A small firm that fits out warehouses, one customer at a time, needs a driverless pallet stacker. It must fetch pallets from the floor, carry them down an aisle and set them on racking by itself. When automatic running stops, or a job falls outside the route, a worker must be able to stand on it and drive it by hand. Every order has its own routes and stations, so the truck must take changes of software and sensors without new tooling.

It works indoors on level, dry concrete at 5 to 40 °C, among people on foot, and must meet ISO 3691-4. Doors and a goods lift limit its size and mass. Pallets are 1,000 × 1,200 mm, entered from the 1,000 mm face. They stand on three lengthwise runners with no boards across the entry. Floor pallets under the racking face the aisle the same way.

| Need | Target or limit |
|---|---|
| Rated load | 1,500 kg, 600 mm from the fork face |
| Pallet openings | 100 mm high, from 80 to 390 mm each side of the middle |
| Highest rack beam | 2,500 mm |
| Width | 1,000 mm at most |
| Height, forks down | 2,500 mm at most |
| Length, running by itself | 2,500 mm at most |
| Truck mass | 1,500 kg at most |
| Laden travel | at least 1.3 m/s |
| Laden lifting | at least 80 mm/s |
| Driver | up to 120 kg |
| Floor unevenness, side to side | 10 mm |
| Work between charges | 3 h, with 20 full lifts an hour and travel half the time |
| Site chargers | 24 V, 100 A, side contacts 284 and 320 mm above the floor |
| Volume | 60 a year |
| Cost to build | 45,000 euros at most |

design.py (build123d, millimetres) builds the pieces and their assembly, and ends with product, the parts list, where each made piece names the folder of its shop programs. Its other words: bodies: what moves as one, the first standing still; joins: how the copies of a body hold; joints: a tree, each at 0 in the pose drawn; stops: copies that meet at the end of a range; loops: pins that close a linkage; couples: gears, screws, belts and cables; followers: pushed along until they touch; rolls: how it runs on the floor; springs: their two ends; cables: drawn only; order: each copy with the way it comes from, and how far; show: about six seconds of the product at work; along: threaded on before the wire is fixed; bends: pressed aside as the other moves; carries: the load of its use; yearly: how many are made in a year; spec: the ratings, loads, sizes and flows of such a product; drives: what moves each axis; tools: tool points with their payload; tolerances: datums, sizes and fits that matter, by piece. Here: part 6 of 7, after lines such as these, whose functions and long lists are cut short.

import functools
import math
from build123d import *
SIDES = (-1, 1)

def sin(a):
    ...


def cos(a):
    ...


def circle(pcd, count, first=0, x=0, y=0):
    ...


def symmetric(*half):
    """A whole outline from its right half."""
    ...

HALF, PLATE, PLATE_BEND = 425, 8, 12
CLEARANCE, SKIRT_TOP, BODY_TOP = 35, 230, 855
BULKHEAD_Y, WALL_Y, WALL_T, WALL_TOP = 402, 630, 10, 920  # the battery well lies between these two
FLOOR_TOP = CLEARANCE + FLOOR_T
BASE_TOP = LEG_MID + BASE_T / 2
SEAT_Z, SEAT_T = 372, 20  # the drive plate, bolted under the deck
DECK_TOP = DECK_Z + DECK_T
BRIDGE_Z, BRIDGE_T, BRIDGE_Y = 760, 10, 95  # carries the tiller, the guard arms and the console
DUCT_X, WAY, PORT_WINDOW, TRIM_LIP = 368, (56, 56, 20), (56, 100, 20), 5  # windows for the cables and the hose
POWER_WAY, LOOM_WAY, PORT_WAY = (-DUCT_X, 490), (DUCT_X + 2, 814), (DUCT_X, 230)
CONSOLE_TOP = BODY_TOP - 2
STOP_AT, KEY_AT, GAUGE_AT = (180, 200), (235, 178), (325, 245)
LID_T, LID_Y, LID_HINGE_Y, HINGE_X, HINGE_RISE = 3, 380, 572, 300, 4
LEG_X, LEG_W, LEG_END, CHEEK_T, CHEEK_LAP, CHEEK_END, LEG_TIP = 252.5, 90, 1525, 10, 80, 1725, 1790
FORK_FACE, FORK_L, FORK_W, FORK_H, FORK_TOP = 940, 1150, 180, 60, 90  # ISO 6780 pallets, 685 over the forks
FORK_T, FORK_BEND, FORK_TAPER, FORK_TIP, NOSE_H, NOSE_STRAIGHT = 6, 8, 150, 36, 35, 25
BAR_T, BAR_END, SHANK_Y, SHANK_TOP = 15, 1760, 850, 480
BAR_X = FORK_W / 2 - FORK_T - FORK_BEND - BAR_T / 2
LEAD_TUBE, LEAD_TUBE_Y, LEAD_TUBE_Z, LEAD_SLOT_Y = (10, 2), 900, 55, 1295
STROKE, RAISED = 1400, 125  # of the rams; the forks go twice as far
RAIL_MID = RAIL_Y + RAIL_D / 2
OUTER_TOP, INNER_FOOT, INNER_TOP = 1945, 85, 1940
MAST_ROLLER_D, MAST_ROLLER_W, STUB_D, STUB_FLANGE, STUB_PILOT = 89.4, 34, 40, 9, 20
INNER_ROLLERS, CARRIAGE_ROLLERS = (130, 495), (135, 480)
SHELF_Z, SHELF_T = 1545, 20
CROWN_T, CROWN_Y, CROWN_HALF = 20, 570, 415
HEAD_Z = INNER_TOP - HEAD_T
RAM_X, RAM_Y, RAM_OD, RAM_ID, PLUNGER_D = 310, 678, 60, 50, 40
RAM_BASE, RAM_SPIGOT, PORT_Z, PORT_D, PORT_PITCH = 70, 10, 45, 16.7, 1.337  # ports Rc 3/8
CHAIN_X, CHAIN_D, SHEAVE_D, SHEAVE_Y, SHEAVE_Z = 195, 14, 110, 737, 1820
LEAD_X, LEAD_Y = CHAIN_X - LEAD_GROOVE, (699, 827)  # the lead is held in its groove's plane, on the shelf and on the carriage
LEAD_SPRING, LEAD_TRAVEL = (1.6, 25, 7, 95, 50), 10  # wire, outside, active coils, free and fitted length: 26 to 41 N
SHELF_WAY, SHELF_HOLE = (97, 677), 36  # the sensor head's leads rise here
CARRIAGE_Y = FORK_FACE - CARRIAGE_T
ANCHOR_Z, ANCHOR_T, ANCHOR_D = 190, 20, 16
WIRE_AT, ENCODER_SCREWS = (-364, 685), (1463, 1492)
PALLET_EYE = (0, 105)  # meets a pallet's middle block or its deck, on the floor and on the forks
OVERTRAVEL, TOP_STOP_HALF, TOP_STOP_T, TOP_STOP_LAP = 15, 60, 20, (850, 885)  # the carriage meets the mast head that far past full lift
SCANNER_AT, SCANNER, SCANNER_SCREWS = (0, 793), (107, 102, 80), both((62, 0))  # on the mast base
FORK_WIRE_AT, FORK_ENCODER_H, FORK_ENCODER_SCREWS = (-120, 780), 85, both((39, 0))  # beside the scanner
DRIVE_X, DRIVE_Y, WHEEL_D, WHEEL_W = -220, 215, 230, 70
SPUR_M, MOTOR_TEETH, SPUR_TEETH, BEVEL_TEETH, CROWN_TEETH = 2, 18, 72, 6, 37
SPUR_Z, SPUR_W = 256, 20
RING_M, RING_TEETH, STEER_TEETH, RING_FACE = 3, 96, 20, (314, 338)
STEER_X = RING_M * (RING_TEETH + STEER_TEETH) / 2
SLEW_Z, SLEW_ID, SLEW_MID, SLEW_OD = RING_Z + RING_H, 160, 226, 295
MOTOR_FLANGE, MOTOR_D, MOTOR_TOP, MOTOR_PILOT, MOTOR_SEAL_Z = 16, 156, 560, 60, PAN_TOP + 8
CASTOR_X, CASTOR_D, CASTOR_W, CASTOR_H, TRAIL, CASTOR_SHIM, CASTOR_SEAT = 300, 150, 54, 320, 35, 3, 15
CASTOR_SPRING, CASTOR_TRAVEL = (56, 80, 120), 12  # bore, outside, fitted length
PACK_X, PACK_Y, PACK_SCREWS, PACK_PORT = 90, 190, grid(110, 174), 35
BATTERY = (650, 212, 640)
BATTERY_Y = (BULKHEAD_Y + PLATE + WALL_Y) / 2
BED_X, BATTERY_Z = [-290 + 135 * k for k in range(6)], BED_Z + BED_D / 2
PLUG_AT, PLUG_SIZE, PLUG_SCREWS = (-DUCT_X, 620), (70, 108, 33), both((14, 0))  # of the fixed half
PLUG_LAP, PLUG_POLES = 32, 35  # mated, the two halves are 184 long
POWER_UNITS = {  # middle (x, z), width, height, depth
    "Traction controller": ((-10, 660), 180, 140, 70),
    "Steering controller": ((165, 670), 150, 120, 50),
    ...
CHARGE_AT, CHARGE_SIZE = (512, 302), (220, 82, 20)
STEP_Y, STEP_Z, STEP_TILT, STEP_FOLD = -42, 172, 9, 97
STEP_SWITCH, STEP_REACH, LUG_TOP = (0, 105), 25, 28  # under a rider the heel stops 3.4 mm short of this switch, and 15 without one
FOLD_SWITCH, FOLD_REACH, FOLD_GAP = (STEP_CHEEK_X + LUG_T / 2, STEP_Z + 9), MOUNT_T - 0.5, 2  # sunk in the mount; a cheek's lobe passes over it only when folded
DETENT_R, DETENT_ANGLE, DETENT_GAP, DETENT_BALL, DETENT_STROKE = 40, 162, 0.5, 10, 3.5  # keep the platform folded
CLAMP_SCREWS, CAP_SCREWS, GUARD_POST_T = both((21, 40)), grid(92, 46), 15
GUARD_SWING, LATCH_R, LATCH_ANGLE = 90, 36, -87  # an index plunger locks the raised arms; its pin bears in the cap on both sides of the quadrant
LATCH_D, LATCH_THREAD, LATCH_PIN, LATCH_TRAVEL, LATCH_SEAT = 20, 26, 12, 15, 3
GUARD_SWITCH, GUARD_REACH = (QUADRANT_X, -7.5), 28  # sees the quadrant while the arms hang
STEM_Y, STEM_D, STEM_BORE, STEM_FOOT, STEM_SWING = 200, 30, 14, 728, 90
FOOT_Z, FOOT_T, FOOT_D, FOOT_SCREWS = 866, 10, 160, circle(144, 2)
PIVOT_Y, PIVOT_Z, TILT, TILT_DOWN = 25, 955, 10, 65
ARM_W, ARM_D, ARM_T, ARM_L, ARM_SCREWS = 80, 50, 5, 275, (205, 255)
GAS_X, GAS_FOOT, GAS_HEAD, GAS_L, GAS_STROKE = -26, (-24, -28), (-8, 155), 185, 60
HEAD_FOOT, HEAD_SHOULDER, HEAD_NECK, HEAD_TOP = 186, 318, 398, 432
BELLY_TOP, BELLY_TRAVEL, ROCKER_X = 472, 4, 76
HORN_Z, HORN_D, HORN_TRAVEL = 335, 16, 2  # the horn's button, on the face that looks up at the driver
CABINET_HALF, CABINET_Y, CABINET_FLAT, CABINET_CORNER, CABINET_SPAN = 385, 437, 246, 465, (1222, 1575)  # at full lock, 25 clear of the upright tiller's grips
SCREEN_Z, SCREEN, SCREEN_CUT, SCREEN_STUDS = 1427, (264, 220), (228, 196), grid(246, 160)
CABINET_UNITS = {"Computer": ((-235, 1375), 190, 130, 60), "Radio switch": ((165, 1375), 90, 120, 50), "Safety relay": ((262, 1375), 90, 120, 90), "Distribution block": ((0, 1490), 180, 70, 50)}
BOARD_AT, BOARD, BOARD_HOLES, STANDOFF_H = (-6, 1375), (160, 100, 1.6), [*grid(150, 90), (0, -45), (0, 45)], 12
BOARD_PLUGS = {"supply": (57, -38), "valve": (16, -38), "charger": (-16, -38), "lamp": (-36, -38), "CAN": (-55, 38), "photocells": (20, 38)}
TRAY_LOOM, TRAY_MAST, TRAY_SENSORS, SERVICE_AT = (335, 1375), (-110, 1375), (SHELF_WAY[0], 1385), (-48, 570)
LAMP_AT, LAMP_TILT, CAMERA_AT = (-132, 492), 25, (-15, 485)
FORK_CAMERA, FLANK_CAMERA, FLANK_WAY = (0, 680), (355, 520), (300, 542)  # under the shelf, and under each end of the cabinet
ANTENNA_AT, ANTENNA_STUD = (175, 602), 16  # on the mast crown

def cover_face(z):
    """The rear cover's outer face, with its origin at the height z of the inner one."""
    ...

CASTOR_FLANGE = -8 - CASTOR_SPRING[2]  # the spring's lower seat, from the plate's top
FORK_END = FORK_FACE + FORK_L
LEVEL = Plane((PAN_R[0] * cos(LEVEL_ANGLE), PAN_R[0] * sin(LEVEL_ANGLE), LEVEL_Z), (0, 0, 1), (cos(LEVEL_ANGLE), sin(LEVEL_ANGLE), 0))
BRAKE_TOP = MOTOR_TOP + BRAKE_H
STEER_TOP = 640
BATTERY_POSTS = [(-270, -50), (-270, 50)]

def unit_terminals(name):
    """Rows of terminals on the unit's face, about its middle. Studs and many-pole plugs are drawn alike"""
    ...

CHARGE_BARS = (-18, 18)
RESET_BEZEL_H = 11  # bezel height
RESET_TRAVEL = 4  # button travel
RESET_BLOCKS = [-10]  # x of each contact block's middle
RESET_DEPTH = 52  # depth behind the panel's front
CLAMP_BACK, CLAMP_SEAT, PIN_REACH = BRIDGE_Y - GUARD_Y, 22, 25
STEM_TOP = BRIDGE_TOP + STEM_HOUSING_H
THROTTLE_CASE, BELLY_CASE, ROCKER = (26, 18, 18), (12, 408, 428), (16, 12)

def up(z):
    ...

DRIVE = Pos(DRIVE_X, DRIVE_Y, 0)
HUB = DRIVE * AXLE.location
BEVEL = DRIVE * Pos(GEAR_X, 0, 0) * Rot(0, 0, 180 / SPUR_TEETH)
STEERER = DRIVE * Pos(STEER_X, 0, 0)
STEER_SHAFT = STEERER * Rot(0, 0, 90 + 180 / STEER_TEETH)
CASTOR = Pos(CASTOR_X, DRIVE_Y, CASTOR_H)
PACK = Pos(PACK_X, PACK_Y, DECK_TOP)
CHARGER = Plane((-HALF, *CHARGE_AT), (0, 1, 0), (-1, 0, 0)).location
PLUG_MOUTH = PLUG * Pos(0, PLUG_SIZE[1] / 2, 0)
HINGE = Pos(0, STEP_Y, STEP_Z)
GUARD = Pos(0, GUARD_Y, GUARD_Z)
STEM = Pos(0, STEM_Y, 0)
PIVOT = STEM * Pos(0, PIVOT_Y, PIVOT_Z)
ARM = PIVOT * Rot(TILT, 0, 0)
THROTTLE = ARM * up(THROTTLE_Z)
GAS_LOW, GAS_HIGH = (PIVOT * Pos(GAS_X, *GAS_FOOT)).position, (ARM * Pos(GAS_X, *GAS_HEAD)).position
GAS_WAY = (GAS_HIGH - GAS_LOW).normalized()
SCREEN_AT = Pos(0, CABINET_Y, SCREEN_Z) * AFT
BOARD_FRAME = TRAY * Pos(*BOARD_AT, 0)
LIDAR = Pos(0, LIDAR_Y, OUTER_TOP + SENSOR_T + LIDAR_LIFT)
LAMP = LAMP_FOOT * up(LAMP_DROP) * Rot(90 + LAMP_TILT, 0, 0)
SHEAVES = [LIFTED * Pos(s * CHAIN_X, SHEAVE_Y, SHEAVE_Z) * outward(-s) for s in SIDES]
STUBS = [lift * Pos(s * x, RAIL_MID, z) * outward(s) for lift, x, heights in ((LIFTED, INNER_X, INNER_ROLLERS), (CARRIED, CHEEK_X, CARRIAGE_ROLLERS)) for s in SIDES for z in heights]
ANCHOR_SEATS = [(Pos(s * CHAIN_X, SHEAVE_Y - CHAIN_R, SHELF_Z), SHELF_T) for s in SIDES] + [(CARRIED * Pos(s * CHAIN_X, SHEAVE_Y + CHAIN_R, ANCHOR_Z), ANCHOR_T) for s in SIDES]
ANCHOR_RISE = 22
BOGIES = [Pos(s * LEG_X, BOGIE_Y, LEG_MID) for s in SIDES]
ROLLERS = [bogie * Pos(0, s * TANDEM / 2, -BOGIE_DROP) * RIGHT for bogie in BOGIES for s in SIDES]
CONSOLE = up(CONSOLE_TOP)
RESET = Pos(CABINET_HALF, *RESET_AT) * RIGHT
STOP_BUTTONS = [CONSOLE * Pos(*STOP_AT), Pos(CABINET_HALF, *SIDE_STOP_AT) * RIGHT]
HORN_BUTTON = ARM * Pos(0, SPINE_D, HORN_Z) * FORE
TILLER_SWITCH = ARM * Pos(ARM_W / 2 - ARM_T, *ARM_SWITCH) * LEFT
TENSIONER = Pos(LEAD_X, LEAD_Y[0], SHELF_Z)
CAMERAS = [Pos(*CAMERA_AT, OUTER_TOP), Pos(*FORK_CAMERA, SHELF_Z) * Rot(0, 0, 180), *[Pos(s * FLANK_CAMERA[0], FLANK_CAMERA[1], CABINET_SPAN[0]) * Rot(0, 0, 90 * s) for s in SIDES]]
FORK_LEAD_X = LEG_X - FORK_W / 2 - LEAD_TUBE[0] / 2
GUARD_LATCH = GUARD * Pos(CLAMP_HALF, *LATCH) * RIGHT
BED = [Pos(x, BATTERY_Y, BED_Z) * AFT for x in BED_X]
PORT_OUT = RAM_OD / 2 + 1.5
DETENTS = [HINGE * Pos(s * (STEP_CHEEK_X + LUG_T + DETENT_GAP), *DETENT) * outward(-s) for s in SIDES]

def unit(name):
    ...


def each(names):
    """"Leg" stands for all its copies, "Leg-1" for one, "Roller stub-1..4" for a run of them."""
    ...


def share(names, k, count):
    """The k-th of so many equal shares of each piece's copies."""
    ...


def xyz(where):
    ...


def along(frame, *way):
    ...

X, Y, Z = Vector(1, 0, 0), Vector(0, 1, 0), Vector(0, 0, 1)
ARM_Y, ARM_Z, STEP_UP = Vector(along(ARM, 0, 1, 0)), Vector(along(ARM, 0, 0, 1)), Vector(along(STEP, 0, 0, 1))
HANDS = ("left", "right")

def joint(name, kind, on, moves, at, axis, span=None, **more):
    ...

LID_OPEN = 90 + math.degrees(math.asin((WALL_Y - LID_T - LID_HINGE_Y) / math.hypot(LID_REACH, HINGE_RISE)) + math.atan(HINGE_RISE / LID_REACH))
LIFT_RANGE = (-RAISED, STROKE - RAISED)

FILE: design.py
CARRIAGE_RANGE = (LIFT_RANGE[0], LIFT_RANGE[1] + OVERTRAVEL)
GAS_SPARE = round(GAS_L - (GAS_HIGH - GAS_LOW).length, 1)
JOINTS = [
    joint("steer", "hinge", "chassis", "drive unit", DRIVE * up(SLEW_Z), Z, (-90, 90)),
    joint("traction", "hinge", "drive unit", "drive wheel", HUB, X),
    joint("bevel shaft", "hinge", "drive unit", "bevel shaft", BEVEL * up(SPUR_Z), Z),
    joint("motor shaft", "hinge", "drive unit", "motor shaft", DRIVE * up(SPUR_Z), Z),
    joint("steering shaft", "hinge", "chassis", "steering shaft", STEERER * up(SEAT_Z), Z),
    joint("lift", "slide", "chassis", "inner mast", (0, RAIL_MID, RAISED + INNER_ROLLERS[1]), Z, LIFT_RANGE),
    joint("carriage", "slide", "inner mast", "carriage", (0, RAIL_MID, 2 * RAISED + CARRIAGE_ROLLERS[1]), Z, CARRIAGE_RANGE),
    *[joint(f"{hand} sheave", "hinge", "inner mast", f"{hand} sheave", place, X) for hand, place in zip(HANDS, SHEAVES)],
    *[joint(f"mast roller {k}", "hinge", "inner mast" if k < 5 else "carriage", f"mast roller {k}", place * up(STUB_FLANGE + 12), X) for k, place in enumerate(STUBS, 1)],
    *[joint(f"{hand} bogie", "hinge", "chassis", f"{hand} bogie", place, X) for hand, place in zip(HANDS, BOGIES)],
    *[joint(f"load roller {k + 1}", "hinge", f"{HANDS[k // 2]} bogie", f"load roller {k + 1}", place, X) for k, place in enumerate(ROLLERS)],
    *[joint(f"bed roller {k}", "hinge", "chassis", f"bed roller {k}", place, Y) for k, place in enumerate(BED, 1)],
    joint("battery", "slide", "chassis", "battery", (0, BATTERY_Y, BATTERY_Z), X, (-1, 1), lifts_off=True),  # its play between the stops; with the door off, it rolls right out
    joint("battery plug", "slide", "chassis", "battery plug", PLUG_MOUTH * up(PLUG_SIZE[2] / 2), Z, (0, PLUG_LAP + 8), comes_out=True),
    joint("lead tensioner", "slide", "chassis", "lead tensioner", TENSIONER * up(SHELF_T / 2), Z, (-LEAD_TRAVEL, LEAD_TRAVEL), holds_by="load"),  # the lead's pull balances the spring
    joint("castor spring", "slide", "chassis", "castor slider", CASTOR * up(CASTOR_FLANGE / 2), Z, (0, CASTOR_TRAVEL)),
    joint("castor swivel", "hinge", "castor slider", "castor fork", CASTOR * up(CASTOR_FLANGE - 12), Z),
    joint("castor wheel", "hinge", "castor fork", "castor wheel", CASTOR * Pos(0, -TRAIL, CASTOR_D / 2 - CASTOR_H), X),
    joint("tiller swing", "hinge", "chassis", "tiller yoke", STEM * up(STEM_TOP), Z, (-STEM_SWING, STEM_SWING)),
    joint("tiller tilt", "hinge", "tiller yoke", "tiller arm", PIVOT, X, (0, TILT_DOWN), holds_by="hand"),  # let go, the gas spring lifts it to its stop
    joint("gas spring swing", "hinge", "tiller yoke", "gas rod", GAS_LOW, X),
    joint("gas spring", "slide", "gas rod", "gas tube", GAS_HIGH, GAS_WAY, (GAS_SPARE - GAS_STROKE, GAS_SPARE)),
    joint("throttle", "hinge", "tiller arm", "throttle", THROTTLE, X, (-30, 30), holds_by="hand"),  # let go, its own spring centres it
    joint("belly button", "slide", "tiller arm", "belly button", ARM * up(HEAD_TOP), -ARM_Z, (0, BELLY_TRAVEL)),
    joint("horn button", "slide", "tiller arm", "horn button", HORN_BUTTON, -ARM_Y, (0, HORN_TRAVEL), holds_by=["Horn button-1", "Horn button head-1"]),
    joint("platform", "hinge", "chassis", "platform", HINGE, -X, (-STEP_TILT, STEP_FOLD), holds_by="hand"),  # down, it lies on its buffers; folded, the two detents hold it
    *[joint(f"{hand} detent", "slide", "chassis", f"{hand} detent", place, s * X, (DETENT_GAP - DETENT_STROKE, DETENT_GAP)) for s, hand, place in zip(SIDES, HANDS, DETENTS)],
    joint("guard arms", "hinge", "chassis", "guard arms", GUARD, -X, (0, GUARD_SWING), holds_by=["Guard latch pin-1", "Guard quadrant-1"]),
    joint("guard latch", "slide", "chassis", "guard latch", GUARD_LATCH, X, (-LATCH_TRAVEL, 0.5)),
    joint("battery lid", "hinge", "chassis", "battery lid", (0, LID_HINGE_Y, BODY_TOP + LID_T + HINGE_RISE), -X, (0, round(LID_OPEN, 1)), holds_by="hand"),  # open, it leans past centre
    *[joint(name, "slide", "chassis", name, place, along(place, 0, 0, -1), (0, 5), holds_by=[f"Stop button-{k}", f"Stop button head-{k}"])
      for k, (name, place) in enumerate(zip(("stop button", "side stop button"), STOP_BUTTONS), 1)],
    joint("reset button", "slide", "chassis", "reset button", RESET * up(RESET_BEZEL_H), -X, (0, RESET_TRAVEL), holds_by=["Reset button-1", "Reset button head-1"]),
    joint("key", "hinge", "chassis", "key", CONSOLE * Pos(*KEY_AT), Z, (-45, 45), holds_by=["Key switch-1", "Key barrel-1"]),
]
STOPS = [{"joint": name, "at": at, "between": each(pair)} for name, at, pair in (
    ("lift", LIFT_RANGE[0], "Plunger guide-1, Ram base-1"), ("lift", LIFT_RANGE[1], "Plunger guide-1, Ram gland-1"),
    ("carriage", CARRIAGE_RANGE[1], "Carriage stop, Mast head"),
    ("battery", -1, "Battery, Battery stop"), ("battery", 1, "Battery, Door stop-1"),
    ("castor spring", 0, "Castor slider, Castor plate"), ("castor spring", CASTOR_TRAVEL, "Castor slider, Castor plate"),
    ("tiller swing", -STEM_SWING, "Stop post, Stem stop pin-1"), ("tiller swing", STEM_SWING, "Stop post, Stem stop pin-2"),
    ("tiller tilt", 0, "Tiller arm, Stop bar-1"), ("tiller tilt", TILT_DOWN, "Tiller arm, Stop bar-2"),
    ("lead tensioner", -LEAD_TRAVEL, "Tensioner circlip, Shelf"), ("lead tensioner", LEAD_TRAVEL, "Lead tensioner, Shelf"),
    ("belly button", 0, "Belly plunger, Belly switch"), ("belly button", BELLY_TRAVEL, "Belly button, Head front"),
    ("platform", -STEP_TILT, "Platform cheek-1, Platform stop-1"), ("platform", STEP_FOLD, "Platform cheek-1, Platform mount"),
    ("guard arms", 0, "Guard stop pin, Guard bracket"), ("guard arms", GUARD_SWING, "Guard stop pin, Guard cap"),
    ("battery lid", 0, "Battery lid, Left side"), ("battery lid", round(LID_OPEN, 1), "Battery lid, Mast guard"),
)]
COUPLES = [
    {"follows": "bevel shaft", "drive": "traction", "ratio": CROWN_TEETH / BEVEL_TEETH, "between": each("Bevel pinion, Crown wheel"), "unit": True},
    {"follows": "motor shaft", "drive": "bevel shaft", "ratio": -SPUR_TEETH / MOTOR_TEETH, "between": each("Motor pinion, Spur wheel")},
    {"follows": "steering shaft", "drive": "steer", "ratio": -RING_TEETH / STEER_TEETH, "between": each("Steering pinion, Ring gear")},
    {"follows": "carriage", "drive": "lift", "ratio": 1, "cable": True},  # two leaf chains double the rams' travel; they are drawn as round cables
]
DRIVES = [
    {"joint": "steer", "by": each("Steering gearmotor, Steering output"), "rated": 270, "peak": 600, "speed": 75},  # 1.27 N m x 50 x 4.8 x 0.9; 3000 rpm
    {"joint": "traction", "by": each("Traction motor, Traction rotor"), "rated": 108, "peak": 330, "speed": 730, "brake": True},  # 4.8 N m x 24.7 x 0.91; 1.46 m/s
    # Two 40 mm plungers at 160 and 180 bar, 7 l/min. One ram is named for both, and the brake is the power pack's check valve
    {"joint": "lift", "by": each("Ram tube-1, Plunger-1"), "rated": 40000, "peak": 45000, "speed": 46, "brake": True},
]


# ---- Order of assembly
def fit(names, way=None, travel=0):
    """A step: straight from one side, or along several moves that lead from its place outward."""
    step = {"put": [names] if names[0] == "@" else each(names)}
    if isinstance(way, list):
        return step | {"path": [xyz(move) for move in way]}
    return step if way is None else step | {"from": xyz(way), "travel": travel}


def group(name, steps, way, travel=0):
    return [{"group": name, "steps": steps}, fit("@" + name, way, travel)]


def bearing(name, k):
    return f"{name} bearing inner-{k}, {name} bearing outer-{k}"


def bogie_steps(k, s):
    a, b = 2 * k + 1, 2 * k + 2
    steps = [fit(f"Bogie link-{a}")]
    for n in (a, b):
        roller = [fit(f"Load roller-{n}"), fit(bearing("Roller", 2 * n - 1), -X, 30), fit(bearing("Roller", 2 * n), X, 30), fit(f"Roller axle-{n}", X, 100),
                  fit(f"Roller shim-{2 * n - 1}", -X, 20), fit(f"Roller shim-{2 * n}", X, 20)]
        steps += group(f"roller {n}", roller, X, 30)
    return [*group(f"{HANDS[k]} bogie", [*steps, fit(f"Bogie link-{b}", X, 30), fit(share("Axle set screw", a - 1, 4), -Y, 70), fit(share("Axle set screw", a, 4), Y, 70)], Z, 100),
            *group(f"bogie pin {k + 1}", [fit(f"Bogie pin-{k + 1}"), fit(f"Bogie shim-{a}", -s * X, 130)], s * X, 130), fit(f"Bogie shim-{b}", -s * X, 20), fit(f"Bogie circlip-{k + 1}", -s * X, 20)]


def ram_steps(n, s):
    plunger = [fit(f"Plunger-{n}"), fit(f"Plunger guide-{n}", -Z, 30), fit(f"Guide screw-{n}", -Z, 90)]
    gland = [fit(f"Ram gland-{n}"), fit(f"Gland O-ring-{n}", -Z, 30), fit(f"Rod seal-{n}", Z, 30), fit(f"Wiper-{n}", Z, 20)]
    ram = [fit(f"Ram base-{n}"), fit(f"Ram tube-{n}", Z, 30), fit(f"Ram collar-{n}", Z, 30), fit(f"Bleed plug-{n}", -s * X, 30), *([fit("Port plug", -X, 30)] if s < 0 else []),
           *group(f"plunger {n}", plunger, Z, 1500), *group(f"gland {n}", gland, Z, 500)]
    return [*group(f"ram {n}", ram, Z, 2000), fit(f"Ram screw-{n}", -Z, 40), fit(f"Port fitting-{n}", [-30 * s * X, 900 * Z])]


def roller_steps(first):
    return [fit(names.format(f"{n}..{n + 1}"), s * X, 50) for s, n in zip(SIDES, (first, first + 2))
            for names in ("Roller stub-{}", "Mast roller inner-{0}, Mast roller-{0}", "Roller circlip-{}", "Thrust shim-{}", "Thrust pad-{}")]


def anchor_steps(n):
    return [*group(f"anchor {n}", [fit(f"Chain anchor-{n}"), fit(f"Anchor nut-{2 * n - 1}", -Z, 80)], Z, 450), fit(f"Anchor nut-{2 * n}", -Z, 120)]


def sheave_steps(n, s):
    sheave = [fit(f"Sheave-{n}"), fit(bearing("Sheave", 2 * n - 1), s * X, 30), fit(f"Sheave spacer-{n}", -s * X, 40), fit(bearing("Sheave", 2 * n), -s * X, 30)]
    return [*group(f"sheave {n}", sheave, [-20 * Z, -180 * Y]), fit(f"Sheave shim-{3 * n - 2}..{3 * n - 1}", -Y, 150),
            *group(f"sheave pin {n}", [fit(f"Sheave pin-{n}"), fit(f"Sheave shim-{3 * n}", s * X, 100)], [-100 * s * X, -150 * Y]), fit(f"Sheave circlip-{n}", [15 * s * X, -150 * Y])]


SPUR_SIDE, SET_SIDE = Vector(along(BEVEL, 1, 0, 0)), Vector(along(STEER_SHAFT, -1, 0, 0))
ORDER = [
    # The chassis, legs and outer mast are tacked in a jig and welded as one
    fit("Floor"), fit("Bulkhead", -Y, 50), fit("Battery stop", Y, 330), fit("Bed rail", Z, 900), fit("Front wall", Y, 120), fit("Battery guide", Z, 900), fit("Mast base", Y, 50), fit("Leg", Y, 200),
    fit("Deck", -Y, 50), fit("Castor web", -Z, 400), fit("Castor seat", -Z, 370),
    fit("Side rib", Z, 550), fit("Ledge", -Y, 450), fit("Left post, Right post", -Y, 200), fit("Skirt", -Y, 350), fit("Outer rail", Z, 900), fit("Mast brace-1", -X, 100), fit("Mast brace-2", X, 100),
    fit("Left side", -X, 50), fit("Right side", X, 50), fit("Leg cheek", Z, 100), fit("Leg nose", Y, 50),
    fit("Shelf", -Y, 100), fit("Lower tie, Upper tie", -Y, 200), fit("Mast crown", Z, 50),
    # Running gear and drive
    *bogie_steps(0, -1), *bogie_steps(1, 1),
    fit("Castor shim", -Z, 340), fit("Castor plate, Castor spring, Castor slider, Castor fork, Castor wheel", -Z, 340), fit("Castor screw", -Z, 350),
    *group("controllers", [fit("Controller plate"), fit(", ".join(POWER_UNITS), -Y, 100), fit("Controller screw", -Y, 100)], [-45 * Y, 500 * Z]), fit("Controller plate screw", [-110 * Y, 500 * Z]),
    fit("Power pack", [283 * Z, -60 * X, 600 * Z]), fit("Power pack screw", [280 * Z, -40 * X, 300 * Z]),
    # The drive is built and run on the bench, on its plate, and jacked up under the deck as one
    *group("drive", [
        fit("Drive plate"), fit("Drive plate dowel", Z, 40), fit("Slewing inner ring, Slewing outer ring", -Z, 50), fit("Slewing screw", Z, 60),
        fit("Steering gearmotor, Steering output", Z, 100), fit("Steering motor screw", Z, 300), fit("Steering pinion", -Z, 60), fit("Pinion set screw", SET_SIDE, 30),
        *group("gearbox", [
            fit("Gearbox housing"), fit("Cup circlip-1", -X, 100), fit("Cup circlip-2", X, 150), fit("Crown shim", X, 150),
            fit("Axle bearing cone-1, Axle bearing cup-1", -X, 100), fit("Axle seal", -X, 80), fit("Wheel shaft", -X, 170), fit("Cone spacer", X, 150), fit("Axle bearing cone-2, Axle bearing cup-2", X, 150),
            fit("Crown key-1", [12 * Z, 130 * X]), fit("Crown key-2", [-12 * Z, 130 * X]), fit("Crown wheel", X, 130), fit("End washer", X, 110), fit("Crown wheel screw", X, 130),
            *group("gearbox cover", [fit("Gearbox cover"), fit("Cover O-ring", -X, 20), fit("Oil plug", X, 30)], X, 80), fit("Gearbox cover screw", X, 80),
            *group("bevel shaft", [fit("Bevel pinion"), fit(bearing("Pinion", 1), Z, 110), fit("Bearing spacer", Z, 90)], Z, 150),
            fit("Pinion shim", Z, 100), fit("Bore circlip-1", Z, 100), fit("Bore circlip-2", Z, 80), fit(bearing("Pinion", 2), Z, 80), fit("Spur key", [12 * SPUR_SIDE, 60 * Z]), fit("Spur wheel", Z, 70),
            fit("Spur nut", Z, 40), fit("Lid dowel-1..2", Z, 30), fit("Gearbox lid", Z, 30), fit("Gearbox lid screw", Z, 50), fit("Level plug", LEVEL.z_dir, 60), fit("Breather", Z, 30),
            fit("Lid dowel-3..4", Z, 30), fit("Ring gear", Z, 30), fit("Ring gear screw", Z, 60), fit("Drive wheel", -X, 200), fit("Wheel screw", -X, 130)], -Z, 100), fit("Gearbox screw", Z, 120),
        *group("motor", [fit("Traction motor, Traction rotor"), fit("Motor O-ring", -Z, 60), fit("Motor pinion", -Z, 40), fit("Pinion circlip", -Z, 20)], Z, 200), fit("Motor screw", Z, 280),
        fit("Brake, Brake disc", Z, 100), fit("Brake screw", Z, 100), fit("Motor encoder, Motor encoder hub", Z, 60), fit("Motor encoder screw", Z, 60), fit("Hub set screw-1", -Y, 60)], -Z, 700),
    fit("Drive plate screw", -Z, 400),
    # Mast
    fit("Height encoder", [200 * X, -100 * Z]), fit("Height encoder screw", -X, 40), *ram_steps(1, -1), *ram_steps(2, 1),
    fit("Port elbow", [16 * X, 130 * Z, -160 * Y, 750 * Z]), *anchor_steps(1), *anchor_steps(2), fit("Safety scanner, Fork encoder", [20 * Z, 1200 * Y]), fit("Base screw", [120 * Z, 1200 * Y]),
    fit("Camera-2", [-10 * Z, 300 * Y]), fit("Fork camera screw", Z, 450), fit("Shelf trim", Z, 30),
    *group("tensioner", [fit("Lead tensioner"), fit("Lead spring", Z, 100), fit("Cable gland-1", -Z, 20)], [-50 * Z, 300 * Y]), fit("Tensioner circlip", Z, 30),
    *group("inner mast", [
        fit("Inner rail-1"), fit("Inner tie", X, 50), fit("Inner rail-2", X, 50), fit("Mast head", Z, 50), fit("Head gusset", -Y, 100), fit("Sheave lug", -Z, 100), fit("Lead keeper", -Z, 120), *roller_steps(1), *sheave_steps(1, -1), *sheave_steps(2, 1),
        fit("Sheave set screw", [-30 * Z, -150 * Y]),
        *group("carriage", [fit("Carriage plate"), fit("Anchor bar", -Y, 50), fit("Carriage cheek, Carriage stop", -Y, 200), fit("Fork heel", -Z, 500), fit("Fork", Y, 900), fit("Fork bar", -Z, 100), fit("Fork nose", -Z, 80), fit("Lead tube", -Z, 60),
                            *roller_steps(5), fit("Photocell-1..2", [-20 * Y, -80 * Z]), fit("Photocell-3", [-20 * Y, -150 * Z]), *anchor_steps(3), *anchor_steps(4), fit("Cable gland-2", Z, 350)], -Z, 650)], Z, 1900),
    fit("Plunger screw", Z, 60),
    # Cabinet and sensor head
    fit("Charging plate, Charging bar", -X, 50), fit("Charging plate screw", -X, 40), fit("Battery socket", [30 * Y, 400 * Z]), fit("Plug screw", [50 * Y, 400 * Z]),
    fit("Bulkhead trim", Y, 30), fit("Wall trim", -Y, 30), *group("mast guard", [fit("Mast guard"), fit("Guard rib", -Y, 80), fit("Weld nut-1..4", -Z, 20)], [15 * Z, -700 * Y]), fit("Mast guard screw", -Y, 100), fit("Lead grommet-1", Z, 30),
    *group("cabinet tray", [
        fit("Cabinet tray"), fit("Weld nut-9..16", Y, 20), fit("Weld nut-17..18", [10 * X, -250 * Y]), fit("Weld nut-19..20", [-10 * X, -250 * Y]), fit("Loom grommet", Y, 20), fit("Lead grommet-2..4", -Z, 20),
        fit("Camera-3..4", -Z, 30), fit("Camera screw-3..6", Z, 60), fit(", ".join(CABINET_UNITS), -Y, 250), fit("Cabinet unit screw", -Y, 250),
        fit("Board standoff", -Y, 250), fit("Standoff screw", Y, 20), fit("Interface board", -Y, 250), fit("Board screw", -Y, 250)], -Y, 700), fit("Cabinet screw", -Y, 700),
    *group("hood", [fit("Cabinet hood"), fit("Cabinet roof", Z, 30), fit("Hood tab", -Z, 30), fit("Touchscreen, Screen glass", -Y, 70), fit("Screen nut", Y, 250),
                    fit("Stop button-2, Stop button head-2", X, 70), fit("Stop button nut-2", [-60 * X, 200 * Y]),
                    fit("Reset button, Reset button head", X, 60), fit("Reset button nut", [-60 * X, 200 * Y]), fit("Reset button contact", [-20 * X, 200 * Y])], -Y, 700), fit("Hood screw-1..2", -X, 60), fit("Hood screw-3..4", X, 60), fit("Tab screw", [-30 * Z, -500 * Y]),
    *group("lidar", [fit("Sensor plate"), fit("Lidar spacer", Z, 30), fit("Lidar body, Lidar head", Z, 30), fit("Lidar screw", -Z, 60), fit("Camera-1", -Z, 30), fit("Camera screw-1..2", Z, 300)], Z, 200),
    fit("Sensor plate screw", Z, 300), fit("Antenna", Z, 60),
    *group("lamp", [fit("Lamp bracket"), fit("Lamp yoke, Lamp, Lamp lens", Z, 40), fit("Lamp nut", -Z, 30)], [-120 * Z, -300 * Y]), fit("Lamp bracket screw", [-40 * Z, -300 * Y]),
    # Bridge, console and tiller are built on the bench, and go on and come off as one
    *group("bridge", [
        fit("Bridge"), fit("Guard post, Bridge flange", Z, 30), fit("Guard switch", [45 * Y, 100 * Z]),
        *group("stem housing", [fit("Stem housing"), fit(bearing("Stem", 1), -Z, 30), fit("Stem spacer", Z, 80), fit(bearing("Stem", 2), Z, 30), fit("Stem stop pin", Z, 50)], Z, 100),
        fit("Stem housing screw", -Z, 40), fit("Console pillar", Z, 120), fit("Pillar screw", -Z, 40),
        *group("console", [fit("Console"), fit("Stop button-1, Stop button head-1", Z, 70), fit("Key switch, Key barrel", Z, 70), fit("Charge gauge", Z, 70), fit("Stop button nut-1, Key switch nut, Charge gauge nut", -Z, 130)], Z, 200),
        fit("Console sleeve", Z, 100), fit("Console screw", Z, 100),
        *group("yoke", [fit("Stem"), fit("Tiller foot", Z, 30), fit("Stop post", -Z, 160), fit("Yoke cheek", Z, 30), fit("Stop bar-1..2", -X, 40), fit("Stop bar-3..4", X, 40), fit("Foot stud", -X, 70),
                        fit("Pivot bush-3", [20 * X, 100 * Z]), fit("Pivot bush-4", [-20 * X, 100 * Z])], Z, 200),
        fit("Stem circlip", -Z, 60), fit("Tiller sensor, Tiller sensor hub", -Z, 60), fit("Tiller sensor screw", -Z, 60), fit("Hub set screw-2", -Y, 300), fit("Cowl", Z, 200), fit("Cowl screw", Z, 200),
        *group("tiller arm", [fit("Tiller arm"), fit("Arm stud", -X, 40), fit("Arm nut", -ARM_Y, 70), fit("Tiller switch", [-10 * X, -70 * ARM_Y])], ARM_Z, 150), fit("Tiller pin", -X, 250), fit("Pivot circlip-3", X, 100),
        fit("Gas spring tube, Gas spring rod", [14 * X, 60 * Z - 200 * Y]), fit("Gas spring clip", [60 * Z - 200 * Y]),
        *group("head front", [fit("Head front"), fit("Horn button, Horn button head", ARM_Y, 40), fit("Horn button nut", -ARM_Y, 60)], ARM_Y, 60),
        fit("Head sleeve", ARM_Y, 40), fit("Arm screw", ARM_Y, 40), fit("Belly switch, Belly plunger, Lift rocker", -ARM_Y, 100),
        *group("handle", [fit("Throttle case, Throttle shaft"), fit("Grip tube-1", -X, 100), fit("Grip tube-2", X, 100), fit("Left thumb wheel", -X, 80), fit("Thumb wheel", X, 80),
                          fit("Thumb pin", -ARM_Z, 50), fit("Grip-1", -X, 80), fit("Grip-2", X, 80)], -ARM_Y, 100),
        fit("Head rear", -ARM_Y, 100), fit("Head screw", ARM_Y, 70), fit("Belly spring", ARM_Z, 50), fit("Belly button", ARM_Z, 80)], [160 * Z, -600 * Y]),
    fit("Bridge screw-1", [-40 * Z, 60 * X, -300 * Y]), fit("Bridge screw-2", [-40 * Z, -60 * X, -300 * Y]), fit("Bridge screw-3..4", [60 * Y, 200 * Z]),
    # Rear cover, guard arms and platform
    fit("Rear cover", -Y, 350), fit("Cover screw-1..4", Vector(along(cover_face(0).location, 0, 0, 1)), 100), fit("Cover screw-5..6", -X, 40), fit("Cover screw-7..8", X, 40),
    fit("Guard bracket", -Y, 150), fit("Guard bracket screw", -Y, 150),
    *group("guard arms", [fit("Guard tube"), fit("Guard quadrant", (Y - Z).normalized(), 60), fit("Guard stop pin", Y, 60), fit("Guard pad", -Z, 360), fit("Pad sleeve", -X, 40), fit("Pad screw", -X, 40)], [-30 * Z, -200 * Y]),
    fit("Guard cap", [-30 * Z, -200 * Y]), fit("Guard cap screw", [-75 * Z, -200 * Y]), fit("Guard latch, Guard latch pin", [35 * X, -30 * Z, -200 * Y]),
    *group("platform mount", [fit("Platform mount"), fit("Platform lug, Platform stop", -Y, 30), fit("Platform switch, Fold switch", Y, 40), fit("Platform buffer", -Y, 80)], -Y, 120), fit("Platform mount screw", -Y, 120),
    *group("platform", [fit("Platform"), fit("Platform rim", -STEP_UP, 50), fit("Platform cheek", -STEP_UP, 120), fit("Platform heel", -Z, 100), fit("Mat", STEP_UP, 100),
                        fit("Pivot bush-1", -X, 130), fit("Pivot bush-2", X, 130)], -Y, 150),
    fit("Platform pin-1", -X, 60), fit("Platform pin-2", X, 60), fit("Pivot circlip-1", [5 * X, 60 * Z]), fit("Pivot circlip-2", [-5 * X, 60 * Z]),
    fit("Platform set screw", Z, 60), fit("Detent-1, Detent ball-1", -X, 60), fit("Detent-2, Detent ball-2", X, 60),
    # The battery comes last. It rolls in from a roller trolley with some 60 N, and is plugged in from above; to change it, the lid is opened, and only its two plugs and the door come off
    *[fit(f"Bed spindle-{k}, Bed roller-{k}", [18 * Z, 800 * X]) for k in range(1, len(BED) + 1)], fit("Battery", X, 800), fit("Battery plug", [(PLUG_LAP + 8) * Z, 40 * Y, 300 * Z]),
    *group("battery lid", [fit("Battery lid"), fit("Weld nut-5..8", -Z, 20), fit("Hinge fixed leaf, Hinge lid leaf", Z, 30), fit("Lid screw", Z, 30)], [100 * Z, 900 * X]), fit("Hinge screw", Z, 100),
    *group("battery door", [fit("Battery door"), fit("Door stop", -X, 30)], X, 150), fit("Door screw", X, 40),
]


# ---- Cables, chains and hoses
def cable(d, finish, *way):
    """A cable along straight runs, bent at the corners. A body's name in the way puts the points after it on that body."""
    body, points = "chassis", []
    for item in way:
        if isinstance(item, str):
            body = item
        else:
            points.append((body, Vector(xyz(item))))
    through = []
    for k, ((a_body, a), (b_body, b)) in enumerate(zip(points, points[1:])):
        run, ends = b - a, (k > 0, k < len(points) - 2)
        ease = run.normalized() * min(4 * d, run.length / max(sum(ends), 1) - 0.5)
        through += [[a_body, xyz(a + ease * ends[0]), xyz(run.normalized())], [b_body, xyz(b - ease * ends[1]), xyz(run.normalized())]]
    return {"d": d, "finish": finish, "through": through}


def terminal(name, k, reach=35):
    """The last run to a unit's terminal: the corner before it, then the terminal."""
    end = unit(name) * Pos(*unit_terminals(name)[k], {**POWER_UNITS, **CABINET_UNITS}[name][3])
    return (end * up(reach)).position, end.position


def lead(name, k, reach=35):
    return terminal(name, k, reach)[::-1]


def board_plug(name, reach=45):
    end = BOARD_FRAME * Pos(*BOARD_PLUGS[name], STANDOFF_H + BOARD[2] + 8)
    return (end * up(reach)).position, end.position


def loom(k, rear):
    """Thirteen leads side by side: up the motor room, over the battery's way out, up the right rail and into the cabinet."""
    a, b = [(0, 0), *circle(13, 6), *circle(22, 6, 30)][k]
    x, z = DUCT_X + a, LOOM_WAY[1] + 8 + b
    return [(x - 33, rear, 700), (x - 33, rear, z), (x, 375, z), (x, 690 - b, z), (x, 690 - b, TRAY_LOOM[1] - 60), (x, 668, TRAY_LOOM[1] + b), (TRAY_LOOM[0] + a, 655, TRAY_LOOM[1] + b), (TRAY_LOOM[0] + a, 575, TRAY_LOOM[1] + b)]


def safety(name, reach=35):
    return terminal("Safety relay", SAFETY_PLUGS.index(name), reach)


def fused(name, reach=35):
    """From a way of the distribution block."""
    return lead("Distribution block", FUSED_WAYS.index(name), reach)


def from_loom(k, rear, name, reach):
    """The whole run from the motor room to the safety controller."""
    way, (corner, end) = loom(k, rear), safety(name, reach)
    return [*way[:-1], (way[-1][0], corner.Y, way[-1][2]), corner, end]


def mast_way(k):
    """From the room behind the cabinet in through its second grommet."""
    x, z = circle(14, 5, 45, *TRAY_MAST)[k]
    return [(x, 660, z - 50), (x, 660, z), (x, 550, z)]


def to_motor(d, finish, r, before, after):
    """A slack coil round the steering axis, above the motor. Its middle half turn hangs free, and the coil widens or narrows by a sixth at full lock."""
    top, drop = 738, 30 / 360
    coil = [["chassis" if a < 360 else "drive unit", xyz((DRIVE_X + r * cos(a), DRIVE_Y + r * sin(a), top - (a - 90) * drop)), xyz(Vector(-sin(a), cos(a), -math.degrees(drop) / r).normalized())]
            for a in (*range(90, 271, 45), *range(450, 676, 45))]
    lead_on = cable(d, finish, *before, (xyz(before[-1])[0], DRIVE_Y + r, top), (DRIVE_X + 50, DRIVE_Y + r, top))
    return lead_on | {"through": [*lead_on["through"], *coil, *cable(d, finish, "drive unit", *after)["through"]]}


def over_sheave(d, finish, x, before, after):
    """Up from the outer mast, over a sheave, and down to the carriage."""
    r, z = (SHEAVE_D + d) / 2, SHEAVE_Z + RAISED
    arc = [["inner mast", xyz((x, SHEAVE_Y - r * cos(a), z + r * sin(a))), xyz((0, sin(a), cos(a)))] for a in range(0, 181, 45)]
    return {"d": d, "finish": finish, "through": [*before, *arc, *after]}


def sensor_way(k):
    """Out through the cabinet's third grommet, to the room under the shelf."""
    (a, b), (x, z) = SENSOR_BUNDLE[k], TRAY_SENSORS
    return [(x + a, 545, z + b), (x + a, SHELF_WAY[1] - b, z + b)]


def sensor_riser(k, side, top):
    """On up through the shelf, over the upper tie, along above the cabinet, and up inside an outer rail."""
    (a, b), (x, y) = SENSOR_BUNDLE[k], SHELF_WAY
    across, z, rail = 600 + side * a, 1655 + b, (side * (DUCT_X - 6 - b), 654 + a / 2)
    return [*sensor_way(k), (x + a, y - b, z), (x + a, across, z), (side * 340, across, z), (*rail, z + 50), (*rail, top)]


def flank_way(side, k):
    """Down through the cabinet's floor to the back of a flank's camera."""
    x, y = side * FLANK_WAY[0], FLANK_WAY[1] + 2 * k
    return [(x, y, 1262), (x, y, CABINET_SPAN[0] - 32), (side * (FLANK_CAMERA[0] - 26), y + 4 * k, CABINET_SPAN[0] - 32)]


SAFETY_PLUGS = ("supply", "valve", "left flank", "right flank", "contactor", "heights", "traction", "brake", "speed", "angle",
                "scanner", "fork camera", "platform", "fold", "key", "computer", "rear camera", "stop", "side stop", "reset")
FUSED_WAYS = ("left flank", "computer", "board", "radio", "safety", "feed", "scanner", "spare", "fork camera", "rear camera", "lidar", "right flank")
SENSOR_BUNDLE = [(0, 0), *circle(18, 8)]
PLUS, MINUS, PHASE, SIGNAL, BLACK_LEAD = "red rubber", "black rubber", "orange rubber", "grey rubber", "black rubber"
POSTS = [Vector(x, BATTERY_Y + y, BATTERY_Z + BATTERY[2] + 4) for x, y in BATTERY_POSTS]
POLES, PLUG_Y = (PLUG_AT[0] + PLUG_POLES / 2, PLUG_AT[0] - PLUG_POLES / 2), BULKHEAD_Y + PLATE + PLUG_SIZE[2] / 2
PLUG_FOOT, PLUG_TOP, POWER_Z = PLUG_AT[1] - PLUG_SIZE[1] / 2, PLUG_AT[1] + 1.5 * PLUG_SIZE[1] - PLUG_LAP, POWER_WAY[1] + 2
STUDS = [(CHARGER * Pos(0, y, -20)).position for y in CHARGE_BARS]
CHAIN_ENDS = [(p * up(t + ANCHOR_RISE + 32)).position for p, t in ANCHOR_SEATS]
EYE_JOINT, UNDER_FORK, IN_TUBE = (PALLET_EYE[0], SHANK_Y + 12, 2 * RAISED + PALLET_EYE[1]), 2 * RAISED + FORK_TOP - FORK_T - NOSE_H / 2, 2 * RAISED + LEAD_TUBE_Z
IN_FORK_X = LEG_X - BAR_X - BAR_T / 2 - FORK_BEND / 2
ENCODER_Z, HOSE_X, HOSE_Z = sum(ENCODER_SCREWS) / 2, RAM_X + PORT_OUT + 25, LOOM_WAY[1] - 13
HOSE_BOW, HOSE_STRAIGHT = 70, 60  # the hose between the rams rises in a bow, so that it can shorten under pressure
HOSE_END_X, HOSE_END_Z = RAM_X - PORT_OUT - 30, FLOOR_TOP + PORT_Z
CABLES = [
    # Two leaf chains LH0844, drawn round
    *[over_sheave(CHAIN_D, "blackened steel", s * CHAIN_X, [["chassis", xyz(fixed + 10 * Z), xyz(Z)]], [["carriage", xyz(moving + 10 * Z), xyz(-Z)]]) for s, fixed, moving in zip(SIDES, CHAIN_ENDS, CHAIN_ENDS[2:])],
    # Hoses
    cable(14, MINUS, PACK * Pos(100, 0, PACK_PORT), (HOSE_X, PACK_Y, DECK_TOP + PACK_PORT), (HOSE_X, 310, 560), (HOSE_X, 330, HOSE_Z), (HOSE_X, RAM_Y, HOSE_Z), (HOSE_X, RAM_Y, FLOOR_TOP + PORT_Z + 26)),
    cable(14, MINUS, *symmetric((HOSE_END_X, RAM_Y, HOSE_END_Z), (HOSE_END_X - HOSE_STRAIGHT, RAM_Y, HOSE_END_Z), (HOSE_STRAIGHT, RAM_Y, HOSE_END_Z + HOSE_BOW))),
    # Power: 50 mm2 for the main path, 25 mm2 for charging
    cable(13, PLUS, POSTS[0] + 4 * Z, POSTS[0] + (130, 0, 8), (POSTS[0].X + 130, PLUG_Y + 4, 802), (POLES[0], PLUG_Y, 802), (POLES[0], PLUG_Y, PLUG_TOP)),  # the lugs lie flat on the posts
    cable(13, MINUS, POSTS[1] + 4 * Z, POSTS[1] + (170, 0, 8), (POSTS[1].X + 170, PLUG_Y + 30, 822), (POLES[1], PLUG_Y, 822), (POLES[1], PLUG_Y, PLUG_TOP)),

    cable(13, PLUS, (POLES[0], PLUG_Y, PLUG_FOOT), (POLES[0], PLUG_Y + 12, POWER_Z), (POLES[0], 345, POWER_Z), (-175, 360, POWER_Z), (-135, 314, 500), *terminal("Fuse block", 0, 40)),
    cable(13, MINUS, (POLES[1], PLUG_Y, PLUG_FOOT), (POLES[1], PLUG_Y + 12, POWER_Z), (POLES[1], 335, POWER_Z), (POLES[1], 335, 650), (-160, 335, 650), (-120, 284, 660), *terminal("Traction controller", 0, 40)),
    cable(13, PLUS, *lead("Fuse block", 1, 70), *terminal("Main contactor", 0, 40)),
    cable(13, PLUS, *lead("Main contactor", 2, 50), *terminal("Traction controller", 1, 45)),
    cable(13, PLUS, *lead("Main contactor", 2, 40), (245, 284, DECK_TOP + 210), (245, PACK_Y, DECK_TOP + 210), PACK * Pos(105, 0, 210)),
    cable(13, MINUS, PACK * up(265), PACK * up(315), (20, 270, 705), (-70, 270, 660), terminal("Traction controller", 0)[1]),
    cable(6, PLUS, *lead("Main contactor", 2, 24), *terminal("Fuse block", 3, 54)),
    cable(6, PLUS, *lead("Fuse block", 4, 45), (60, 309, 580), *terminal("Steering controller", 0, 33)),
    cable(6, MINUS, *lead("Traction controller", 0, 24), (-70, 300, 610), (141, 300, 610), *terminal("Steering controller", 1, 44)),
    cable(10, PLUS, STUDS[0], STUDS[0] + 50 * X, (-DUCT_X, CHARGE_AT[0], POWER_Z - 16), (-DUCT_X, 365, POWER_Z - 16), (-300, 365, 432), (-150, 340, 432), (156, 305, 432), *terminal("Charge contactor", 0, 40)),
    cable(10, PLUS, *lead("Charge contactor", 2, 60), (204, 279, 580), (23, 290, 580), *terminal("Fuse block", 5, 64)),
    cable(10, MINUS, STUDS[1], STUDS[1] + 35 * X, (-385, 470, 400), (POLES[1], PLUG_Y + 26, 520), (POLES[1], PLUG_Y + 11, PLUG_FOOT)),
    # Drive and steering
    *[to_motor(8, PHASE, 80 + 10 * s, lead("Traction controller", 3 + s, 32), [(DRIVE_X + 92, DRIVE_Y - 12 * s, 660), (DRIVE_X + 92, DRIVE_Y - 12 * s, MOTOR_TOP - 10)]) for s in (-1, 0, 1)],
    to_motor(5, BLACK_LEAD, 62, [*from_loom(8, 280, "brake", 38)[::-1], (230, 277, 700)], [(DRIVE_X + 50, DRIVE_Y + 15, 665), (DRIVE_X + 50, DRIVE_Y + 15, BRAKE_TOP)]),
    to_motor(4, SIGNAL, 55, lead("Traction controller", 5, 24), [(DRIVE_X + 20, DRIVE_Y + 12, 665), (DRIVE_X + 20, DRIVE_Y + 12, BRAKE_TOP + 22)]),
    cable(8, PHASE, *lead("Steering controller", 2, 66), (165, 278, 585), (DRIVE_X + STEER_X, 278, 585), (DRIVE_X + STEER_X, DRIVE_Y + 30, 585)),
    cable(5, SIGNAL, *lead("Steering controller", 3, 80), (189, 264, 690), (DRIVE_X + STEER_X, 250, 690), STEERER * up(675), STEERER * up(STEER_TOP)),
    cable(4, SIGNAL, (0, STEM_Y + 29, BRIDGE_Z - 12), (0, 262, BRIDGE_Z - 12), (213, 290, 720), *terminal("Steering controller", 4, 40)),
    cable(4, SIGNAL, *lead("Traction controller", 5, 30), (50, 294, 700), (213, 300, 700), *terminal("Steering controller", 4, 30)),
    cable(5, SIGNAL, (0, 50 - STEP_REACH, STEP_SWITCH[1]), (0, 90, STEP_SWITCH[1]), (-3, 90, 450), (60, 66, 470), (240, 74, 470), (320, 270, 600), *from_loom(10, 296, "platform", 56)),
    cable(5, SIGNAL, (FOLD_SWITCH[0], 50 - FOLD_REACH, FOLD_SWITCH[1]), (FOLD_SWITCH[0], 80, FOLD_SWITCH[1]), (4, 90, 200), (4, 90, 444), (60, 66, 463), (246, 74, 463), (326, 270, 595), *from_loom(11, 302, "fold", 62)),
    cable(3, SIGNAL, GUARD * Pos(GUARD_SWITCH[0], CLAMP_BACK + GUARD_POST_T + 50 - GUARD_REACH, GUARD_SWITCH[1]), GUARD * Pos(GUARD_SWITCH[0], 103, GUARD_SWITCH[1]), (80, 138, 786), (115, 205, 786), (168, 205, 786), (168, 205, 730),
          (80, 286, 715), *terminal("Traction controller", 5, 28)),
    cable(4, SIGNAL, PACK * Pos(78, 23, 210), PACK * Pos(78, 70, 210), (100, 290, 640), *terminal("Traction controller", 5, 34)),
    # Tiller and console
    cable(7, BLACK_LEAD, "tiller arm", THROTTLE * up(-THROTTLE_CASE[2]), ARM * Pos(0, -6, 280), ARM * Pos(4, -10, 110), "tiller yoke", (0, STEM_Y - 4, 960), STEM * up(FOOT_Z + 40), STEM * up(STEM_FOOT + 10),
          "chassis", STEM * up(700), (50, 280, 690), *terminal("Traction controller", 5, 40)),
    *[cable(2, SIGNAL, "tiller arm", ARM * Pos(s * ROCKER_X, 0, HEAD_SHOULDER - 18), ARM * Pos(s * ROCKER_X, 0, 286), ARM * Pos(s * 12, 0, 286), THROTTLE * Pos(s * 6, 0, -THROTTLE_CASE[2])) for s in SIDES],
    cable(3, SIGNAL, "tiller arm", TILLER_SWITCH * up(50.5 - ARM_T), TILLER_SWITCH * up(56), ARM * Pos(-16, 14, -10), ARM * Pos(-12, 12, 60), ARM * Pos(-4, 2, 280), THROTTLE * Pos(-4, 4, -THROTTLE_CASE[2])),
    cable(2, SIGNAL, "tiller arm", HORN_BUTTON * up(-20), ARM * Pos(3, 6, HORN_Z), THROTTLE * Pos(3, 6, -THROTTLE_CASE[2])),
    cable(4, BLACK_LEAD, *lead("Traction controller", 5, 18), (120, 312, 600), (270, 320, 585), *terminal("Horn", 0, 34)),
    *[cable(1.2, SIGNAL, "tiller arm", ARM * Pos(x, 0, BELLY_CASE[1]), THROTTLE * Pos(x, 0, THROTTLE_CASE[2])) for x in (-5, 5)],
    cable(4, PLUS, *lead("Fuse block", 2, 25), (-35, 329, 572), (230, 316, 580), (215, 240, 700), (185, 222, 730), (185, 222, 790), (*KEY_AT, 790), (*KEY_AT, CONSOLE_TOP - 40)),
    cable(4, PLUS, (KEY_AT[0] + 5, KEY_AT[1], CONSOLE_TOP - 40), (KEY_AT[0] + 5, KEY_AT[1], 784), (185, 232, 784), (185, 232, 735), (266, 300, 720), *terminal("Converter", 0, 30)),
    cable(4, SIGNAL, (KEY_AT[0] - 5, KEY_AT[1], CONSOLE_TOP - 40), (KEY_AT[0] - 5, KEY_AT[1], 794), (178, 212, 794), (178, 212, 730), (90, 290, 712), *terminal("Traction controller", 5, 32)),  # the key's position
    cable(4, PLUS, *lead("Converter", 0, 35), *terminal("Steering controller", 4, 25)),
    cable(5, PLUS, *lead("Fuse block", 2, 32), (-35, 322, 566), (320, 308, 590), *terminal("Converter", 3, 42)),
    cable(4, MINUS, *lead("Steering controller", 1, 20), (141, 324, 640), (290, 324, 640), *terminal("Converter", 1, 30)),
    cable(4, SIGNAL, (*GAUGE_AT, CONSOLE_TOP - 45), (*GAUGE_AT, 786), (170, 252, 786), (170, 252, 730), (70, 290, 715), *terminal("Traction controller", 5, 26)),
    # The loom to the cabinet
    cable(7, BLACK_LEAD, *lead("Converter", 2, 30), *loom(0, 324), (315, 490, 1455), (120, 520, 1474), *fused("feed", 45)[::-1]),
    cable(5, BLACK_LEAD, (*STOP_AT, CONSOLE_TOP - 47), (*STOP_AT, 720), (300, 260, 670), *from_loom(1, 290, "stop", 32)),
    cable(5, BLACK_LEAD, *lead("Main contactor", 1, 20), (85, 304, 570), (300, 315, 600), *from_loom(2, 315, "contactor", 42)),
    cable(5, BLACK_LEAD, *lead("Steering controller", 4, 50), *loom(3, 300), (300, 490, 1440), (-187, 520, 1440), *terminal("Computer", 4, 47)),
    cable(5, SIGNAL, *lead("Traction controller", 5, 44), (120, 280, 680), *from_loom(4, 330, "speed", 50)),  # split off the motor encoder's lead
    cable(5, BLACK_LEAD, PACK * Pos(0, -95, 52), PACK * Pos(0, -95, 120), (260, 130, 540), (335, 270, 600), *from_loom(5, 305, "valve", 52)),
    cable(5, BLACK_LEAD, *lead("Charge contactor", 1, 25), (330, 310, 545), *loom(6, 310), (305, 500, 1280), (80, 510, 1280), *board_plug("charger")),
    cable(5, BLACK_LEAD, *lead("Traction controller", 5, 38), (120, 286, 690), *from_loom(7, 284, "traction", 46)),  # the brake's supply, the stop signal and the platform's state
    cable(5, BLACK_LEAD, (KEY_AT[0], KEY_AT[1] + 5, CONSOLE_TOP - 40), (KEY_AT[0], KEY_AT[1] + 5, 796), (188, 244, 796), (188, 244, 730), (290, 270, 690), *from_loom(9, 279, "key", 30)),
    cable(5, SIGNAL, *lead("Steering controller", 3, 56), *from_loom(12, 320, "angle", 36)),  # the steering encoder's second channel
    # In the cabinet: one fused lead to each unit
    cable(5, BLACK_LEAD, *fused("board", 40), *board_plug("supply", 68)),
    cable(5, BLACK_LEAD, *fused("computer", 47), (-200, 530, 1460), *terminal("Computer", 3, 37)),
    cable(5, BLACK_LEAD, *fused("radio", 52), (130, 525, 1440), *terminal("Radio switch", 0, 52)),
    cable(5, BLACK_LEAD, *fused("safety", 62), (215, 510, 1440), *safety("supply", 32)),
    cable(5, BLACK_LEAD, *safety("valve", 25)[::-1], (230, 510, 1290), (100, 520, 1290), *board_plug("valve")),
    cable(5, SIGNAL, *board_plug("CAN")[::-1], *terminal("Computer", 4, 25)),
    cable(5, SIGNAL, *safety("computer", 40)[::-1], (215, 500, 1450), (-180, 512, 1450), *terminal("Computer", 4, 55)),
    cable(5, SIGNAL, *lead("Computer", 2, 60), (-235, 507, 1460), (141, 507, 1460), *terminal("Radio switch", 3, 70)),
    # The hood's three leads hang in loops, which let it come 250 mm back before they are unplugged
    cable(6, BLACK_LEAD, *lead("Computer", 1, 57), (-259, 510, 1530), (-170, 500, 1530), (-170, 500, 1270), (-80, 520, 1270), (-80, 520, SCREEN_Z), SCREEN_AT * Pos(-80, 0, -44)),
    cable(4, SIGNAL, RESET * Pos(*RESET_BLOCKS, -14, -RESET_DEPTH), RESET * Pos(*RESET_BLOCKS, -14, -80), (290, 480, 1545), (170, 480, 1545), (170, 480, 1425), *safety("reset", 50)),
    cable(4, SIGNAL, STOP_BUTTONS[1] * up(-47), STOP_BUTTONS[1] * up(-68), (290, 560, 1550), (160, 490, 1550), (160, 490, 1415), *safety("side stop", 44)),
    # To the sensors
    cable(3.5, SIGNAL, *safety("left flank", 46)[::-1], (240, 491, 1255), (-270, 500, 1262), *flank_way(-1, -1)),
    cable(3.5, BLACK_LEAD, *fused("left flank", 25), (-300, 552, 1474), *flank_way(-1, 1)),
    cable(3.5, SIGNAL, *safety("right flank", 22)[::-1], (285, 515, 1280), *flank_way(1, -1)),
    cable(3.5, BLACK_LEAD, *fused("right flank", 25), (212, 552, 1470), (212, 552, 1290), *flank_way(1, 1)),
    cable(4, SIGNAL, *safety("fork camera", 26)[::-1], (130, 515, 1387), *sensor_way(6), CAMERAS[1] * Pos(-66, -10, -25), CAMERAS[1] * Pos(-40, -10, -25)),
    cable(4, BLACK_LEAD, *fused("fork camera", 40), (70, 530, 1420), *sensor_way(7), CAMERAS[1] * Pos(-70, -20, -25), CAMERAS[1] * Pos(-40, -20, -25)),
    *[cable(d, finish, *start, *sensor_riser(k, 1, z), (310, 590, z), (CAMERA_AT[0] + x, 590, z), (CAMERA_AT[0] + x, CAMERA_AT[1] + 26, z)) for d, finish, start, k, x, z in (
        (4, SIGNAL, [*safety("rear camera", 24)[::-1], (130, 518, 1400)], 1, 20, 1899), (4, BLACK_LEAD, fused("rear camera", 45), 2, -20, 1910), (5, BLACK_LEAD, lead("Radio switch", 5, 50), 8, 0, 1904))],
    cable(6, BLACK_LEAD, *lead("Radio switch", 4, 44), *sensor_riser(0, 1, 1995), (300, 595, 2000), LIDAR * Pos(130, 20, 25), LIDAR * Pos(70, 20, 25)),
    cable(5, BLACK_LEAD, *fused("lidar", 50), *sensor_riser(3, 1, 1995), (300, 588, 1995), LIDAR * Pos(130, -20, 25), LIDAR * Pos(70, -20, 25)),
    cable(5, BLACK_LEAD, *lead("Radio switch", 2, 56), *sensor_riser(4, 1, 1885), (310, ANTENNA_AT[1], 1885), (*ANTENNA_AT, 1885), (*ANTENNA_AT, OUTER_TOP - CROWN_T)),  # coaxial
    cable(4, BLACK_LEAD, *board_plug("lamp", 70)[::-1], *sensor_riser(5, -1, 1965), (-300, 600, 1970), (LAMP_AT[0], 590, 1985), LAMP * up(-60), LAMP * up(-26)),
    *[cable(d, finish, (-SCANNER[0] / 2, y, BASE_TOP + 30), (x, y, BASE_TOP + 30), (x, 742, BASE_TOP + 4), (x, 650, BASE_TOP + 4), (x, 650, 1200), *mast_way(k), *end) for d, finish, x, y, k, end in (
        (5, SIGNAL, -64, 770, 0, [(-60, 520, 1450), (200, 505, 1450), *safety("scanner", 32)]), (4, BLACK_LEAD, -58, 760, 1, fused("scanner", 32)[::-1]))],
    cable(5, SIGNAL, (FORK_WIRE_AT[0] + 30, 770, BASE_TOP + 45), (-74, 770, BASE_TOP + 45), (-70, 742, BASE_TOP + 10), (-70, 735, BASE_TOP + 4), (-70, 650, BASE_TOP + 4), (-70, 650, 1200), *mast_way(4), (-60, 515, 1305), (200, 505, 1305), *safety("heights", 36)),
    cable(1, "steel", (*FORK_WIRE_AT, BASE_TOP + FORK_ENCODER_H), "carriage", (*FORK_WIRE_AT, 2 * RAISED + ANCHOR_Z)),  # the fork encoder's wire
    cable(5, SIGNAL, (WIRE_AT[0], WIRE_AT[1], ENCODER_Z - 32), (WIRE_AT[0], WIRE_AT[1], 1385), (-350, 639, 1385), (-270, 639, 1385), (-200, 660, 1380), *mast_way(2)[1:], *terminal("Computer", 4, 37)),
    cable(1, "steel", (*WIRE_AT, ENCODER_Z + 44), "inner mast", (*WIRE_AT, RAISED + HEAD_Z)),  # the height encoder's wire
    over_sheave(6, BLACK_LEAD, LEAD_X,  # a loop under the tensioner gives it its travel
                cable(6, BLACK_LEAD, *board_plug("photocells")[::-1], (-60, 530, 1400), *mast_way(3)[::-1], (-60, LEAD_Y[0] - 10, 1270), (LEAD_X, LEAD_Y[0], 1270), (LEAD_X, LEAD_Y[0], 1600))["through"],
                cable(6, BLACK_LEAD, "carriage", (LEAD_X, LEAD_Y[1], 2 * RAISED + ANCHOR_Z + 50), (LEAD_X, LEAD_Y[1], EYE_JOINT[2] + 45), (120, EYE_JOINT[1], EYE_JOINT[2]), EYE_JOINT, (EYE_JOINT[0], CARRIAGE_Y - 42, EYE_JOINT[2]))["through"]),
    *[cable(4, BLACK_LEAD, "carriage", EYE_JOINT, (s * 40, EYE_JOINT[1] + 8, EYE_JOINT[2] - 12), (s * FORK_LEAD_X, EYE_JOINT[1] + 8, EYE_JOINT[2] - 12), (s * FORK_LEAD_X, EYE_JOINT[1] + 8, IN_TUBE), (s * FORK_LEAD_X, LEAD_SLOT_Y - 14, IN_TUBE),
            (s * IN_FORK_X, LEAD_SLOT_Y + 14, IN_TUBE), (s * IN_FORK_X, LEAD_SLOT_Y + 80, UNDER_FORK), (s * IN_FORK_X, BAR_END + 40, UNDER_FORK), (s * LEG_X, FORK_END - 120, UNDER_FORK), (s * LEG_X, FORK_END - 51, UNDER_FORK)) for s in SIDES],
